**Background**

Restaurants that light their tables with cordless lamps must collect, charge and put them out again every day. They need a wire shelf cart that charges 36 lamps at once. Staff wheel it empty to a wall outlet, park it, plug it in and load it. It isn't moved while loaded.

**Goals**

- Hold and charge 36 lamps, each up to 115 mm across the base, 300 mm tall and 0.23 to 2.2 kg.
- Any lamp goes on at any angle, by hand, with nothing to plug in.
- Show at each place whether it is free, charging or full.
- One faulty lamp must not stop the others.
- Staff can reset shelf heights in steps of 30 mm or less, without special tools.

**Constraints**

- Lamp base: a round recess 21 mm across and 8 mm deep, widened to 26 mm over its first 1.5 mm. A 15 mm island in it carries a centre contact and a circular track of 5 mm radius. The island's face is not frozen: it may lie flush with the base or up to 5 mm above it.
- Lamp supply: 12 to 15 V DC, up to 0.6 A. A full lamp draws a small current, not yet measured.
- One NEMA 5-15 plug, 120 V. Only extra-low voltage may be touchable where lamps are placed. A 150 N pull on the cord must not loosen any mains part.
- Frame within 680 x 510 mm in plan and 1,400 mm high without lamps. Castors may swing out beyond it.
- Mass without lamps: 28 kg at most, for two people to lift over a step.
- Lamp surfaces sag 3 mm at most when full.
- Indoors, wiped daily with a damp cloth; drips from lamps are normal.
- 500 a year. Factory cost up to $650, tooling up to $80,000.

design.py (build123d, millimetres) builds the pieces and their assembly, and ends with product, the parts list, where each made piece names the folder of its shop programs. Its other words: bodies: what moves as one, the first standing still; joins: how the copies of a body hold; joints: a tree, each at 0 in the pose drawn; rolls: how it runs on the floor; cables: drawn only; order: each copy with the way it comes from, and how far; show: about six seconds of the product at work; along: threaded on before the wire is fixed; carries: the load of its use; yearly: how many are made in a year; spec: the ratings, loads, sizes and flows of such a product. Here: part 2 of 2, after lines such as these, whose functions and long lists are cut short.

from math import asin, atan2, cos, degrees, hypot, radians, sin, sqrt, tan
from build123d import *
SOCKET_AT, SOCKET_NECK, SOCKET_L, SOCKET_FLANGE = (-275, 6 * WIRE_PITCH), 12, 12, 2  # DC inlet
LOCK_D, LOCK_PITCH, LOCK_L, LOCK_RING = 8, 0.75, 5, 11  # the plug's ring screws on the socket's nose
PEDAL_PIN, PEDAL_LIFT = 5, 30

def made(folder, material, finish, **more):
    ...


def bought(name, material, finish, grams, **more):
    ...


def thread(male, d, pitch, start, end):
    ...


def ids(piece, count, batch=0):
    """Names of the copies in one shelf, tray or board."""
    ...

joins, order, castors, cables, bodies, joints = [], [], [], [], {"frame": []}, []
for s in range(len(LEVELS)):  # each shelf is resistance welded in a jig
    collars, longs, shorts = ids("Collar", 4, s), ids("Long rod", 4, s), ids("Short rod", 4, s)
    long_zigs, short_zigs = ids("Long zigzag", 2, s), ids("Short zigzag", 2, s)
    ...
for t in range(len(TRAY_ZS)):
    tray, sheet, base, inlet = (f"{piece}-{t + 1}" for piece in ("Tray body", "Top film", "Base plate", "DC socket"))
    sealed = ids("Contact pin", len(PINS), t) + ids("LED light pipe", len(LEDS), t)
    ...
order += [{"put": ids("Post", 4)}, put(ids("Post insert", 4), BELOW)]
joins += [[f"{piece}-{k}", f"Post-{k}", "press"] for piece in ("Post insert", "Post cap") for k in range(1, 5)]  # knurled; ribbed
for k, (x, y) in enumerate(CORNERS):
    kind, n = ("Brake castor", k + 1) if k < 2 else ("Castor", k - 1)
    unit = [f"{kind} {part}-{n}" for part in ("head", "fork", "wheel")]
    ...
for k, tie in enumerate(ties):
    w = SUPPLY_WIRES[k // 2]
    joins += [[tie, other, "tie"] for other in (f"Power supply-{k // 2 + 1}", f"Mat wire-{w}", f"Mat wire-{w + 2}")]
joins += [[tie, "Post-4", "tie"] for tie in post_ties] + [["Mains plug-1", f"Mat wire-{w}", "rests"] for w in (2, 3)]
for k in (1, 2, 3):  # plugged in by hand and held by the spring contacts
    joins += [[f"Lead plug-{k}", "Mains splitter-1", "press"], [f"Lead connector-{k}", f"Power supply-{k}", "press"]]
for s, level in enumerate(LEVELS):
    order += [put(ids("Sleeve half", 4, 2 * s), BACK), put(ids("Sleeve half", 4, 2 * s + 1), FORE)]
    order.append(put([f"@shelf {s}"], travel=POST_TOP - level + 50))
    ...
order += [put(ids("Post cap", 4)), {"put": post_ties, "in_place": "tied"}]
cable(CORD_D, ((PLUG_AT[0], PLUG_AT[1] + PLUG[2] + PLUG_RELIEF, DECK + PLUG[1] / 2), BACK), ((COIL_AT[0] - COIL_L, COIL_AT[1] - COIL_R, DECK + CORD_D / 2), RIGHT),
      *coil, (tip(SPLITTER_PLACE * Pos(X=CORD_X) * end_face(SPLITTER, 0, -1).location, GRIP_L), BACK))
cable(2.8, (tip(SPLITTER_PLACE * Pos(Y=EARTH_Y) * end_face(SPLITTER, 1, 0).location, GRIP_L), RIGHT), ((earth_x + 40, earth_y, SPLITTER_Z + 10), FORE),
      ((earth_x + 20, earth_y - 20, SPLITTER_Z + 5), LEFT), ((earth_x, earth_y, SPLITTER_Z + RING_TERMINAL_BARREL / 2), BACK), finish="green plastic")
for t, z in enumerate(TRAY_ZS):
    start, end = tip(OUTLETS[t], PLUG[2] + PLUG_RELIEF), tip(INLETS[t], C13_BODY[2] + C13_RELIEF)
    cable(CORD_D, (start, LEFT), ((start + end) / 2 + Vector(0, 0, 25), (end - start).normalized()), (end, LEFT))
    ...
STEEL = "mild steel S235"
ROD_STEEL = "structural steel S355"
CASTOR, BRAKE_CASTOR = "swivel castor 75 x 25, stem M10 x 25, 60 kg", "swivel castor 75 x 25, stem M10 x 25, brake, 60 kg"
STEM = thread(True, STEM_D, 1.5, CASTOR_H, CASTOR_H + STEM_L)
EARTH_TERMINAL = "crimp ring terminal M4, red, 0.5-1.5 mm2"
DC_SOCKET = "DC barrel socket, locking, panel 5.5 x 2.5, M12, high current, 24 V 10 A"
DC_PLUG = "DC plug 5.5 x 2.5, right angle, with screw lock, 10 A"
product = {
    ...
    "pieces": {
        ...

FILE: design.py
        "Post insert": made("post_insert", "free-cutting steel 11SMnPb30", "zinc steel"),
        "Sleeve half": made("sleeve_half", "ABS", "black plastic"),
        "Collar": made("collar", STEEL, "chrome"),
        "Long rod": made("long_rod", ROD_STEEL, "chrome"),
        "Short rod": made("short_rod", ROD_STEEL, "chrome"),
        "Long zigzag": made("long_zigzag", STEEL, "chrome"),

        "Short zigzag": made("short_zigzag", STEEL, "chrome"),
        "Cross rod": made("cross_rod", ROD_STEEL, "chrome"),
        "Mat wire": made("mat_wire", STEEL, "chrome"),
        "Splitter plate": made("splitter_plate", STEEL, "chrome"),
        "Tray body": made("tray_body", "PC V0", "white plastic"),
        "Top film": made("top_film", "PC", "black plastic"),
        "Base plate": made("base_plate", "aluminium 5052-H32", "aluminium"),
        "Dock board": made("dock_board", "FR4", "green"),
        "Catch": bought("quick-release clamp with cam lever for tube dia. 25.4", "aluminium 6061-T6", "aluminium", 35),
        "Post cap": bought("tube end plug for tube dia. 25.4 x 1.5", "polyethylene", "black plastic", 3),
        "Contact pin": bought("spring-loaded contact pin, double-ended, flanged and barbed, strokes 6 and 2 mm, 1 N fully pressed, 3 A", "brass", "gold", 0.6),
        "LED light pipe": bought("light pipe, flat head 5 mm, barbed for a 4 mm hole, 16 long, diffused", "PC", "white plastic", 0.25),
        "Board screw": {"bought": "TAPPING 3.5x13"},
        "Plate screw": {"bought": "TAPPING 3.5x13"},
        "DC socket": bought(DC_SOCKET, "pa6, glass-filled", "black plastic", 4,
                            threads=thread(True, SOCKET_NECK, 1, 0, SOCKET_L) + thread(True, LOCK_D, LOCK_PITCH, -SOCKET_FLANGE - LOCK_L, -SOCKET_FLANGE)),
        "Socket nut": bought(DC_SOCKET, "brass", "nickel", 2, threads=thread(False, SOCKET_NECK, 1, 0, 4)),
        "DC plug": bought(DC_PLUG, "pvc", "black plastic", 8),
        "DC plug ring": bought(DC_PLUG, "brass", "nickel", 2, threads=thread(False, LOCK_D, LOCK_PITCH, 0, LOCK_L - 1)),
        "Power supply": bought("desktop power supply 100-240 V to 15 V, 8 A, 120 W, fused, insulated case, IEC C14 inlet, DC lead with cord grip", "PC", "black plastic", 620),
        "Lead connector": bought("IEC C13 connector on a 0.3 m mains lead, 10 A", "pvc", "black plastic", 35),
        "Lead plug": bought("mains plug NEMA 5-15P on a 0.3 m mains lead, 10 A", "pvc", "black plastic", 45),
        "Mains splitter": bought("power strip, 3 outlets NEMA 5-15R, 125 V 10 A, with cord grip, fixing ears and earth lead", "PC V0", "black plastic", 380),
        "Splitter screw": {"bought": "ISO7045 M4x12"},
        "Earth screw": {"bought": "ISO7045 M4x10"},
        "Lock nut": {"bought": "ISO10511 M4"},
        "Earth terminal": bought(EARTH_TERMINAL, "copper, tinned", "tin", 0.56),
        "Earth terminal sleeve": bought(EARTH_TERMINAL, "pvc", "red plastic", 0.08),
        "Mains plug": bought("mains plug NEMA 5-15P on its cord, 10 A", "pvc", "black plastic", 30),
        "Plug blades": bought("mains plug NEMA 5-15P on its cord, 10 A", "brass", "nickel", 7),
        "Supply tie": bought("nylon cable tie, 4.8 wide, 300 long", "pa66", "black plastic", 2, flexible=True),
        "Post tie": bought("nylon cable tie, 4.8 wide, 200 long", "pa66", "natural white nylon", 1.3, flexible=True),
        "Lock washer": bought("spring lock washer M10, DIN 127 B, 10.2 x 18.1 x 2.2", "zinc steel", "zinc steel", 2.6),
        "Brake castor head": bought(BRAKE_CASTOR, "zinc steel", "chrome", 70, threads=STEM),
        "Brake castor fork": bought(BRAKE_CASTOR, "zinc steel", "chrome", 160),
        "Brake castor wheel": bought(BRAKE_CASTOR, "rubber", "#d8d8d6 plastic", 100),
        "Brake pedal": bought(BRAKE_CASTOR, "pa6", "grey plastic", 20),
        "Castor head": bought(CASTOR, "zinc steel", "chrome", 70, threads=STEM),
        "Castor fork": bought(CASTOR, "zinc steel", "chrome", 140),
        "Castor wheel": bought(CASTOR, "rubber", "#d8d8d6 plastic", 100),
    },
    "bodies": bodies,
    "joins": joins,
    "joints": joints,
    "rolls": {"along": [1, 0, 0], "wheels": [[f"wheel {k}", bodies[f"wheel {k}"][0]] for k in range(4)]},
    "cables": cables,
    "order": order,
    "carries": [{"on": [film], "newtons": 260} for film in ids("Top film", 3)],
    "spec": {"size": [None, None, 1278], "grams": 26000, "volts": 120, "watts": 360, "ip": 0},  # the watts are the supplies' output
    "show": [
        {"move": {"pedal 0": PEDAL_LIFT, "pedal 1": PEDAL_LIFT}, "seconds": 0.7},
        {"move": {"roll": -400}, "seconds": 2},
        {"move": {f"swivel {k}": 360 for k in range(4)}, "seconds": 1.2},
        {"move": {"pedal 0": 0, "pedal 1": 0}, "seconds": 0.7},
        {"light": True, "seconds": 1.5},
    ],
}
